We build wet benches and chemical supply lines for semiconductor plants. We need a right-angle adapter that joins quarter-inch PFA tubing to a tapped port on a valve, pump, filter or tank.

1. Volume is 50,000 a year. Aim for a works cost of 4 euros or less, complete.
2. The port is 1/4-18 NPT to ASME B1.20.1. The fitter must be able to point the tube in any direction round it.
3. The tube is 6.35 mm outside with a 1.19 mm wall.
4. It carries hydrofluoric, hydrochloric and sulphuric acid, ammonia, peroxide and ultrapure water. Wetted surfaces must add no metal or particles, and old liquid must not stay behind.
5. Working pressure is 15.5 bar at 24 °C and 3.4 bar at 175 °C.
6. Water at 2 litres a minute may lose 0.15 bar at most.
7. Benches are crowded. Allow 38 mm from the port's axis to the end of the fitting, and 30 mm above the port's face. Nothing may rub on that face.
8. Fitters make the tube joint on site with hand tools and a hot-air gun, without glue or welding. They must be able to open and remake it.
9. The tube joint is tightened with a gloved hand, or with the 16 mm spanner that fitters carry. It should survive a hand's full effort, about 1.5 N·m.
10. A badly supported tube may pull sideways with 20 N where it leaves the fitting.
11. The maker is a plastics moulder with a cleanroom. The budget covers one mould for each different piece and one trimming cut per piece, with no hand finishing.

---

**What the line asks of the joint**

The chemicals and 175 °C settle the material first. Polypropylene melts below that heat. PVDF is near its melting point and suffers in strong bases. PTFE resists all these chemicals but cannot be injection moulded. PFA resists the whole list, can be moulded and matches the tube, so both pieces are virgin high-purity PFA. Its weakness is strength: it yields at about 14 MPa and creeps.

At 15.5 bar the pressure pushes the tube out with about 1.55 × π/4 × 6.35² = 49 N. The larger stresses come from the nut's clamping force, its torque and the sideways pull.

**Sealing on the tube itself**

An O-ring joint is easy to assemble, but a perfluoroelastomer ring alone can cost more than the 4 euros allowed. A ferrule joint needs a third piece and a third mould, and leaves a gap round the tube's end where liquid stays.

I let the tube be the gasket. The fitter heats its end, widens it on a mandrel and pushes it over a nose on the body. A nut with a 45° seat presses the flared wall on a 45° bevel at the nose's tip. Two pieces do the whole job, and the seal lies close to the bore.

The nose is 7.8 mm in diameter. The nut's hole measures 6.66 mm at the seat, so a cuff filled by the nose cannot pull through. A nose of 6.4 mm is smaller than the hole, and its bevel would be only 0.4 mm high instead of 1.1 mm. The price is a mandrel that forms a 7.8 mm cuff, which each fitter must have.

The nose's bore is 4.0 mm at the tip, level with the tube's 3.97 mm. The tip has a flat land 0.8 mm wide, the thinnest wall I trust to fill. In front of it a small groove stays open to the stream.

**A thread that clears the cuff**

If the tube wall did not thin at all, the cuff would be 7.8 + 2 × 1.19 = 10.2 mm outside. It must pass through the nut's thread. A 7/16-20 thread has an inside diameter of about 9.7 mm and would catch it. The next size, 1/2-20 UNF, clears it. Its lead angle is atan(1.27 / (π × 11.9)) = 2°, below even a low friction angle for PFA, about 6°, so the nut stays set without a lock.

Full thread on the body is 7.5 mm long, nearly six turns. That is short at 0.6 diameters, but it keeps the leg compact.

**Where the nut stops**

Stretching thins the tube. At the tip's 5.6 mm, with the wall's area unchanged, (5.6 + t) × t = 5.16 × 1.19 gives a wall of 0.94 mm. With no tube in, the nut lands on the body's collar with its seat 0.05 mm off the bevel, so the sealing face is not pressed in the bag. With a tube in, the seat meets the flare (0.94 − 0.05) / sin 45° = 1.26 mm earlier, about one turn. I estimate that sealing takes a third of that turn. The rest allows retightening after creep.

**Fitting the elbow into the space**

The tube's axis is 22.4 mm from the spigot's end. Two turns past hand tight, the spigot is 5.79 + 2 × 1.41 = 8.6 mm deep, which leaves the axis 13.8 mm above the port's face. The nut's ribs, at 10 mm radius, clear the face by 3.8 mm. One turn past hand tight, the nut's top is 25.2 mm above the face. By the standard, each thread may gauge a turn off; at worst this leaves 1.0 mm under the nut and puts its top at 28.0 mm.

Along the tube, the collar's face is 10.5 mm from the port's axis and the nut adds 23 mm: 33.5 mm in all. A flare holds the nut up to 1.3 mm further out, at 34.8 mm.

**Bore and walls**

The passage is 3.8 mm at the corner, its narrowest place. Water at 2 litres a minute runs there at 2.9 m/s. At about two velocity heads, the loss is 2 × ½ × 1000 × 2.9² = 8.4 kPa, or 0.08 bar.

The necks are 11.4 mm outside, with about 3.8 mm of wall. In the spigot the bore opens to 7 mm, which keeps the wall there between 3.0 and 3.4 mm over the crests, behind the end's chamfer. A 3.8 mm bore throughout would leave almost 5 mm, with more sink and a longer cycle.

The nut's torque sets the necks' diameter, because it bends the spigot if nobody holds the body. In a 10.2 mm neck, 1.5 N·m would cause 15 MPa, which is above yield. At 11.4 mm the neck is as thick as the root of the pipe thread and takes 11 MPa. The thread, with its wider bore, takes 1500 / (π/32 × (11.4⁴ − 7.1⁴) / 11.4) = 12 MPa, so a still thicker neck would gain nothing.

**Two moulds, no machined wetted face**

Milling the body from a block takes about 35 × 19 × 32 mm of PFA, or 45 g, while the whole fitting weighs 18 g. It also leaves tool marks and swarf in the passage. At 50,000 a year, injection moulding serves both cost and purity.

The body's mould parts in the plane of both legs, and its halves form both outside threads. Two polished pins core the passage and meet in the corner. A sleeve forms the nose, so no parting seam crosses the seal. The long pin has 0.2° of draft, to hold the bore near the tube's size; the spigot's pin has 0.6°. The gate is on the dry cone of the collar, the thickest section, and is cut flush before washing.

The nut's mould parts where the grip ribs meet the shoulder. An unscrewing core forms the thread and seat, while the 17 ribs keep the nut from turning with it. Six blind pockets thin the end of the hexagon. Hot PFA gives off hydrogen fluoride, so both tools need a nickel alloy. Shrinkage is measured on first shots before the thread steel is final.

**From cleanroom to bench**

Nothing is bought in. Both pieces are trimmed, gauged, washed, rinsed in ultrapure water and dried. The nut is screwed on dry and the fitting is double-bagged.

On site the fitter removes the nut, tapes the pipe thread with PTFE and turns the body to finger tight plus one to two turns, stopping where the tube should point. The tube goes through the nut, is flared and pushed on the nose, and the nut is tightened.

**Check against the brief**

1. Cost: not costed. Two pieces, one resin, no seal ring and one trimming cut on each serve it. Resin, machine time, mould share, washing and packing must be priced before release.
2. Port and direction: met. The spigot follows 1/4-18 NPT, and the last full turn gives every direction.
3. Tube: met. The hole is 6.55 mm at its narrowest.
4. Purity: PFA suits the chemicals; rinsing is to be tested, because of the groove at the nose's tip. If old liquid stays there, the mandrel must shape the flare to fill it. Metal and particles are not shown: both must be measured in rinse water.
5. Pressure: to be tested. The thinnest section is the nose's tip, with a hoop stress of 1.55 × (2.8² + 2²) / (2.8² − 2²) = 4.8 MPa at 15.5 bar. Creep at 175 °C decides the hot rating.
6. Flow: to be tested; estimated at 0.08 bar.
7. Space: met, at 34.8 mm of 38 with a tube in and at most 28.0 mm of 30, with at least 1.0 mm under the nut.
8. Remaking on site: to be tested. A spoilt flare is cut off and formed again, but a scratched nose means a new body.
9. Spanner: met, at 15.8 to 16.0 mm across the flats. Full hand effort: missed. With an assumed torque factor of 0.2, 1.5 N·m gives 1.5 / (0.2 × 0.0127) = 590 N. Over the nose's 35 mm² that is 17 MPa, above yield. The instructions must ask for 0.57 to 0.8 N·m, or 220 to 315 N, which gives 6 to 9 MPa. Lower friction would raise these forces, and the flare touches first at the thin tip, whose 12 mm² alone would take 18 to 26 MPa, above yield. The nut's seat, now parallel to the bevel, must follow the flare's thinning wall to load the whole bevel, and this torque range is to be tested. To survive 1.5 N·m, the design must change before release: the nut must land on the collar sooner, once the flare has sealed but before the nose yields, so that the collar takes the excess. Trials must set that point on flares of the thinnest and thickest tube wall and show that they still seal after hot creep, since it costs part of the turn kept for retightening. The model doesn't have this earlier landing yet.
10. Sideways pull: to be tested hot, also for turning the body in the port. At room temperature, 20 N × 34.8 mm bends the spigot to 5.6 MPa at the root of its thread. The resin's hot yield and creep must be set against that.
11. Maker's limits: met, with two moulds and no hand finishing.

One more point stays open: the body has no spanner flats. It is turned by its tube leg and must be held while the nut is tightened. If it is not, 1.5 N·m puts 12 MPa in the spigot's thread, against a yield of 14 MPa at room temperature. That margin is small and shrinks with heat, and a spigot that yields could end in an acid leak, so tightening unheld is to be tested too. The sum also leaves out the thread's notches, so the body must get flats for a second spanner before release. The price of the 11.4 mm neck is a wall that sinks more and cools more slowly than that of a 10.2 mm one.

design.py (build123d, millimetres) builds the pieces and their assembly, and ends with product, the parts list, where each made piece names the folder of its shop programs. Its other words: bodies: what moves as one, the first standing still; joints: a tree, each at 0 in the pose drawn; stops: copies that meet at the end of a range; order: each copy with the way it comes from, and how far; show: about six seconds of the product at work; stands: false if it is held, hung or bolted down; mounted: what a wall, door or bench holds; comes_out: pulls right out; part_of: the larger machine; yearly: how many are made in a year; spec: the ratings, loads, sizes and flows of such a product.

FILE: design.py
"""PFA male elbow, 1/4 inch flared tube to 1/4 NPT, as sold: no tube, the nut run home."""
from math import ceil, radians, sqrt, tan

from build123d import *


DRAFT = 0.6  # degrees along each pull of the moulds
SLOPE = tan(radians(DRAFT))
BLEND = 0.8  # radius at the steps of the bores

# Pipe thread: 1/4-18 NPT, ASME B1.20.1
NPT_D = 13.72
NPT_END_D = 13.26  # over the crests at the small end
NPT_PITCH = 1.411
NPT_LENGTH = 10.2
NPT_HAND_TIGHT = 5.79  # small end to the gauge plane
NPT_TAPER = 1 / 16
NPT_CHAMFER = 0.8

# Nut thread: 1/2-20 UNF, ASME B1.1
THREAD_D = 12.7
THREAD_PITCH = 1.27
THREAD_ROOT_D = 11
BODY_THREAD = 9.7  # collar to nose; about six turns engage
NUT_THREAD = 11
RELIEF = 0.5
RELIEF_ROUND = 0.3
LEAD_IN = 0.4

# Body
NECK_D = 11.4  # as thick as the pipe thread's root, for the nut's full torque with the body unheld
DROP = 22.4  # tube axis to the spigot's end
COLLAR_AT = 10.5  # spigot axis to the collar's face
COLLAR_D = 18.9
COLLAR_LENGTH = 4.4
COLLAR_RIM = 1  # the bevelled band next to the nut
NOSE_D = 7.8  # fills the cuff of a hot-flared 6.35 x 1.19 tube and backs the nut's seat
NOSE_LENGTH = 8
NOSE_BORE_D = 4  # at the tip, level with the tube's bore
NOSE_LAND = 0.8  # wall at the tip
NOSE_ROUND = 1
NOSE_ROOT_ROUND = 0.5
BORE_D = 3.8  # at the corner, its narrowest place: 0.2 degrees of draft on the polished pin
SPIGOT_BORE_D = 7  # keeps the spigot's wall even

# Nut; heights count from its open end
NUT_D = 20
RIBS = 17
RIB_LENGTH = 11.2
RIB_WIDTH = 1.8
RIB_HEIGHT = 0.5
SHOULDER_ROUND = 2
SHOULDER_ANGLE = 15
HEX_AF = 16
HEX_TOP = 21.4
WEB = 1.3  # webs and rim round the pockets
POCKET_DEPTH = 2
POCKET_ROUND = 0.2
SLEEVE_WALL = 0.8
SLEEVE_PROUD = 1.6
TUBE_HOLE_D = 6.55  # 1/4 inch (6.35) tube and 0.2 of play for a moulded hole
CHAMBER_D = 10.6  # clears the tube's cuff
SEAT_ROUND = 0.3  # keeps the seat's inner edge from cutting the tube
SEAT_GAP = 0.05  # seat to bevel with no tube in and the nut on the collar

NPT_GAUGE_D = round(NPT_END_D + NPT_HAND_TIGHT * NPT_TAPER, 2)
NOSE_TIP_D = NOSE_BORE_D + 2 * NOSE_LAND
STEP_AT = COLLAR_AT + BODY_THREAD
TIP_AT = STEP_AT + NOSE_LENGTH
SLEEVE_D = TUBE_HOLE_D + 2 * SLEEVE_WALL
NUT_LENGTH = HEX_TOP + SLEEVE_PROUD
UNSCREW = 360 * ceil(BODY_THREAD / THREAD_PITCH)  # degrees until the nut is off its thread

BODY_THREADS = [
    {"male": True, "d": THREAD_D, "pitch": THREAD_PITCH, "from": [-STEP_AT, 0, 0], "to": [-COLLAR_AT - RELIEF, 0, 0]},
    # 1/4-18 NPT follows the spigot's cone: d holds at the gauge plane, gauge_at from the small end
    {"male": True, "d": NPT_GAUGE_D, "pitch": NPT_PITCH, "taper": NPT_TAPER, "gauge_at": NPT_HAND_TIGHT,
     "from": [0, 0, -DROP], "to": [0, 0, NPT_LENGTH - DROP]},
]
NUT_THREADS = [{"male": False, "d": THREAD_D, "pitch": THREAD_PITCH, "from": [0, 0, 0], "to": [0, 0, NUT_THREAD]}]


def make_passage():
    """The liquid's way through the body: two bores, with a ball outside their mitre"""
    bore, wide = BORE_D / 2, SPIGOT_BORE_D / 2
    wide_at = DROP - NPT_LENGTH
    narrow_at = wide_at - (wide - bore)
    with BuildPart() as passage:
        with BuildSketch(Plane.XZ):
            Polygon((0, 0), (0, bore), (-TIP_AT, NOSE_BORE_D / 2), (-TIP_AT, 0), align=None)
        revolve(axis=Axis.X)
        with BuildSketch(Plane.XZ) as section:
            Polygon((0, 0), (0, -DROP), (wide + NPT_LENGTH * SLOPE, -DROP), (wide, -wide_at),
                    (bore + narrow_at * SLOPE, -narrow_at), (bore, 0), align=None)
            fillet(section.vertices().filter_by(lambda v: bore - DROP < v.Y < -bore), BLEND)
        revolve(axis=Axis.Z)
        with BuildSketch():
            Circle(bore)
            split(bisect_by=Plane.YZ)
        revolve(axis=Axis.Y.reverse(), revolution_arc=90)
    return passage.part


def make_body():
    """Elbow body. Origin where the legs' axes cross; the nose points to -X, the spigot to -Z."""
    neck, collar, crest, root = NECK_D / 2, COLLAR_D / 2, THREAD_D / 2, THREAD_ROOT_D / 2
    nose, tip, pipe = NOSE_D / 2, NOSE_TIP_D / 2, NPT_D / 2
    neck_at = COLLAR_AT - COLLAR_LENGTH
    pipe_at = DROP - NPT_LENGTH
    flank = crest - root
    rim = (COLLAR_RIM - COLLAR_AT, neck + COLLAR_LENGTH - COLLAR_RIM)
    bevel = (-TIP_AT + nose - tip, nose)
    pipe_end = (NPT_END_D / 2, -DROP)
    full_at = DROP - (NPT_D - NPT_END_D) / NPT_TAPER
    with BuildPart() as body:
        # Tube leg: neck, conical collar, relief, nut thread, and the nose with its 45 degree sealing bevel
        with BuildSketch(Plane.XZ) as leg:
            Polygon((0, 0), (0, neck), (-neck_at, neck), rim, (-COLLAR_AT, collar),
                    (-COLLAR_AT, root), (-COLLAR_AT - RELIEF, root),
                    (-COLLAR_AT - RELIEF - flank, crest), (-STEP_AT + flank, crest), (-STEP_AT, root),
                    (-STEP_AT, nose + NOSE_LENGTH * SLOPE), bevel, (-TIP_AT, tip), (-TIP_AT, 0), align=None)
            fillet(leg.vertices().sort_by_distance((-COLLAR_AT, root))[0], RELIEF_ROUND)
            fillet(leg.vertices().sort_by_distance(bevel)[0], NOSE_ROUND)
            fillet(leg.vertices().sort_by_distance((-STEP_AT, nose))[0], NOSE_ROOT_ROUND)
        revolve(axis=Axis.X)
        # Pipe leg: neck, cone and the 1/4 NPT spigot
        with BuildSketch(Plane.XZ) as leg:
            Polygon((0, 0), (0, -DROP), pipe_end, (pipe, -full_at), (pipe, -pipe_at),
                    (neck, pipe - neck - pipe_at), (neck, 0), align=None)
            chamfer(leg.vertices().sort_by_distance(pipe_end)[0], NPT_CHAMFER)
        revolve(axis=Axis.Z)
        # Ball outside the corner
        with BuildSketch():
            Circle(neck)
            split(bisect_by=Plane.YZ)
        revolve(axis=Axis.Y.reverse(), revolution_arc=90)
        add(make_passage(), mode=Mode.SUBTRACT)
    return body.part


def make_nut_bore():
    """Inside the nut: lead-in, thread, chamber, conical seat and tube hole"""
    thread, chamber, mouth = THREAD_D / 2, CHAMBER_D / 2, TUBE_HOLE_D / 2
    tip_at = TIP_AT - COLLAR_AT
    hole = mouth + (NUT_LENGTH - tip_at) * SLOPE
    # The seat is parallel to the nose's 45 degree bevel and presses the flare on the whole of it
    edge_at = tip_at - (hole - NOSE_TIP_D / 2) + SEAT_GAP * sqrt(2)
    floor_at = edge_at - (chamber - hole)
    chamber_at = NUT_THREAD + thread - chamber
    with BuildPart() as bore:
        with BuildSketch(Plane.XZ) as section:
            Polygon((0, 0), (thread + LEAD_IN, 0), (thread, LEAD_IN), (thread, NUT_THREAD),
                    (chamber + (floor_at - chamber_at) * SLOPE, chamber_at), (chamber, floor_at),
                    (hole, edge_at), (mouth, NUT_LENGTH), (0, NUT_LENGTH), align=None)
            *steps, edge = section.vertices().filter_by(lambda v: BODY_THREAD < v.Y < HEX_TOP).sort_by(Axis.Y)
            fillet(steps, BLEND)
            fillet(section.vertices().sort_by_distance(edge)[0], SEAT_ROUND)
        revolve(axis=Axis.Z)
    return bore.part


def make_nut():
    """Flare nut. Origin in the middle of its open end; the sleeve points to +Z."""
    outer = NUT_D / 2
    parting, top = Plane.XY.offset(RIB_LENGTH), Plane.XY.offset(HEX_TOP)
    with BuildPart() as nut:
        # Barrel with grip ribs
        with BuildSketch(parting):
            Circle(outer - RIB_HEIGHT)
            with PolarLocations(outer, RIBS, start_angle=180):
                Rectangle(4 * RIB_HEIGHT, RIB_WIDTH)
            Circle(outer, mode=Mode.INTERSECT)
        extrude(amount=-RIB_LENGTH)
        draft(nut.faces().filter_by(Plane.XY, reverse=True), parting, -DRAFT)
        # Shoulder: a round that runs into a flat cone
        with BuildSketch(Plane.XZ):
            with BuildLine():
                arc = CenterArc((outer - SHOULDER_ROUND, RIB_LENGTH), SHOULDER_ROUND, 0, 90 - SHOULDER_ANGLE)
                end = arc @ 1
                Polyline(end, (0, end.Y + end.X * tan(radians(SHOULDER_ANGLE))), (0, RIB_LENGTH), arc @ 0)
            make_face()
        revolve(axis=Axis.Z)
        # Hexagon for a 16 mm spanner
        with BuildSketch(parting):
            RegularPolygon(HEX_AF / 2, 6, major_radius=False)
        extrude(amount=HEX_TOP - RIB_LENGTH, taper=DRAFT)
        # Six pockets, which leave webs from the sleeve to the corners
        with BuildSketch(top) as pockets:
            RegularPolygon(HEX_AF / 2 - WEB, 6, major_radius=False)
            Circle(SLEEVE_D / 2, mode=Mode.SUBTRACT)
            with PolarLocations(0, 3):
                Rectangle(NUT_D, WEB, mode=Mode.SUBTRACT)
            fillet(pockets.vertices(), POCKET_ROUND)
        extrude(amount=-POCKET_DEPTH, mode=Mode.SUBTRACT)
        walls = nut.faces().filter_by_position(Axis.Z, HEX_TOP - POCKET_DEPTH, HEX_TOP).filter_by(Plane.XY, reverse=True)
        draft(walls, top, DRAFT)
        # Sleeve that guides the tube
        with BuildSketch(top):
            Circle(SLEEVE_D / 2)
        extrude(amount=SLEEVE_PROUD, taper=DRAFT)
        add(make_nut_bore(), mode=Mode.SUBTRACT)
    return nut.part


if __name__ == "__main__":
    body, nut = make_body(), make_nut()
    assembly = Compound(children=[
        Location((0, 0, DROP)) * body,  # Body-1
        Location((-COLLAR_AT, 0, DROP), (0, -90, 0)) * nut,  # Nut-1
    ])

product = {
    "name": "PFA male elbow, 1/4 inch flare to 1/4 NPT",
    "yearly": 50000,
    "pieces": {  # both of virgin high-purity PFA, which is milky and translucent
        "Body": {"folder": "body", "material": "PFA", "finish": "#e2e3ea plastic", "threads": BODY_THREADS},
        "Nut": {"folder": "nut", "material": "PFA", "finish": "#e2e3ea plastic", "threads": NUT_THREADS},
    },
    "bodies": {"body": ["Body-1"], "nut": ["Nut-1"]},
    "joints": [{"name": "nut", "type": "screw", "on": "body", "moves": "nut", "at": [-COLLAR_AT, 0, DROP],
                "axis": [-1, 0, 0], "pitch": THREAD_PITCH, "range": [0, UNSCREW], "comes_out": True}],
    # The collar stops only the bare nut. A flare (wall 0.95) meets the seat a full turn earlier:
    # sealing takes a third of that turn, and the rest is left for retightening
    "stops": [{"joint": "nut", "at": 0, "between": ["Nut-1", "Body-1"]}],
    "order": [{"put": ["Body-1"]}, {"put": ["Nut-1"], "from": [-1, 0, 0], "travel": NUT_LENGTH}],
    "show": [{"move": {"nut": UNSCREW}, "seconds": 3}, {"move": {"nut": 0}, "seconds": 3}],
    "stands": False,
    "mounted": ["Body-1"],  # by its pipe thread, sealed with PTFE tape
    "part_of": "chemical line of a wet bench",
    "spec": {
        "size": [COLLAR_AT + NUT_LENGTH + NPT_D / 2, NUT_D, DROP + NUT_D / 2],
        "grams": 18,
        "mates": [["Body-1", "1/4 NPT male", [0, 0, 0], [0, 0, -1]],
                  ["Body-1", "flare 1/4", [-TIP_AT, 0, DROP], [-1, 0, 0]]],  # no public standard: the flaring mandrel must suit NOSE_D
        "wetted": ["Body-1"],
        "meets": ["HF", "HCl", "H2SO4", "NH4OH", "H2O2", "ultrapure water"],
        "bar": 15.5,  # at 24 C; 3.4 at 175 C
        "range_c": [18, 175],
        "flows": [{"of": "water", "bar": 15.5, "in": [1 - TIP_AT, 0, DROP], "out": [0, 0, 1], "bore": BORE_D}],
        # The nut is made up at 0.57 to 0.8 N m; 1.5 is a hand's full torque
        "loads": [{"in": "Body-1", "bar": 15.5}, {"joint": "nut", "newton_metres": 1.5}],
    },
}
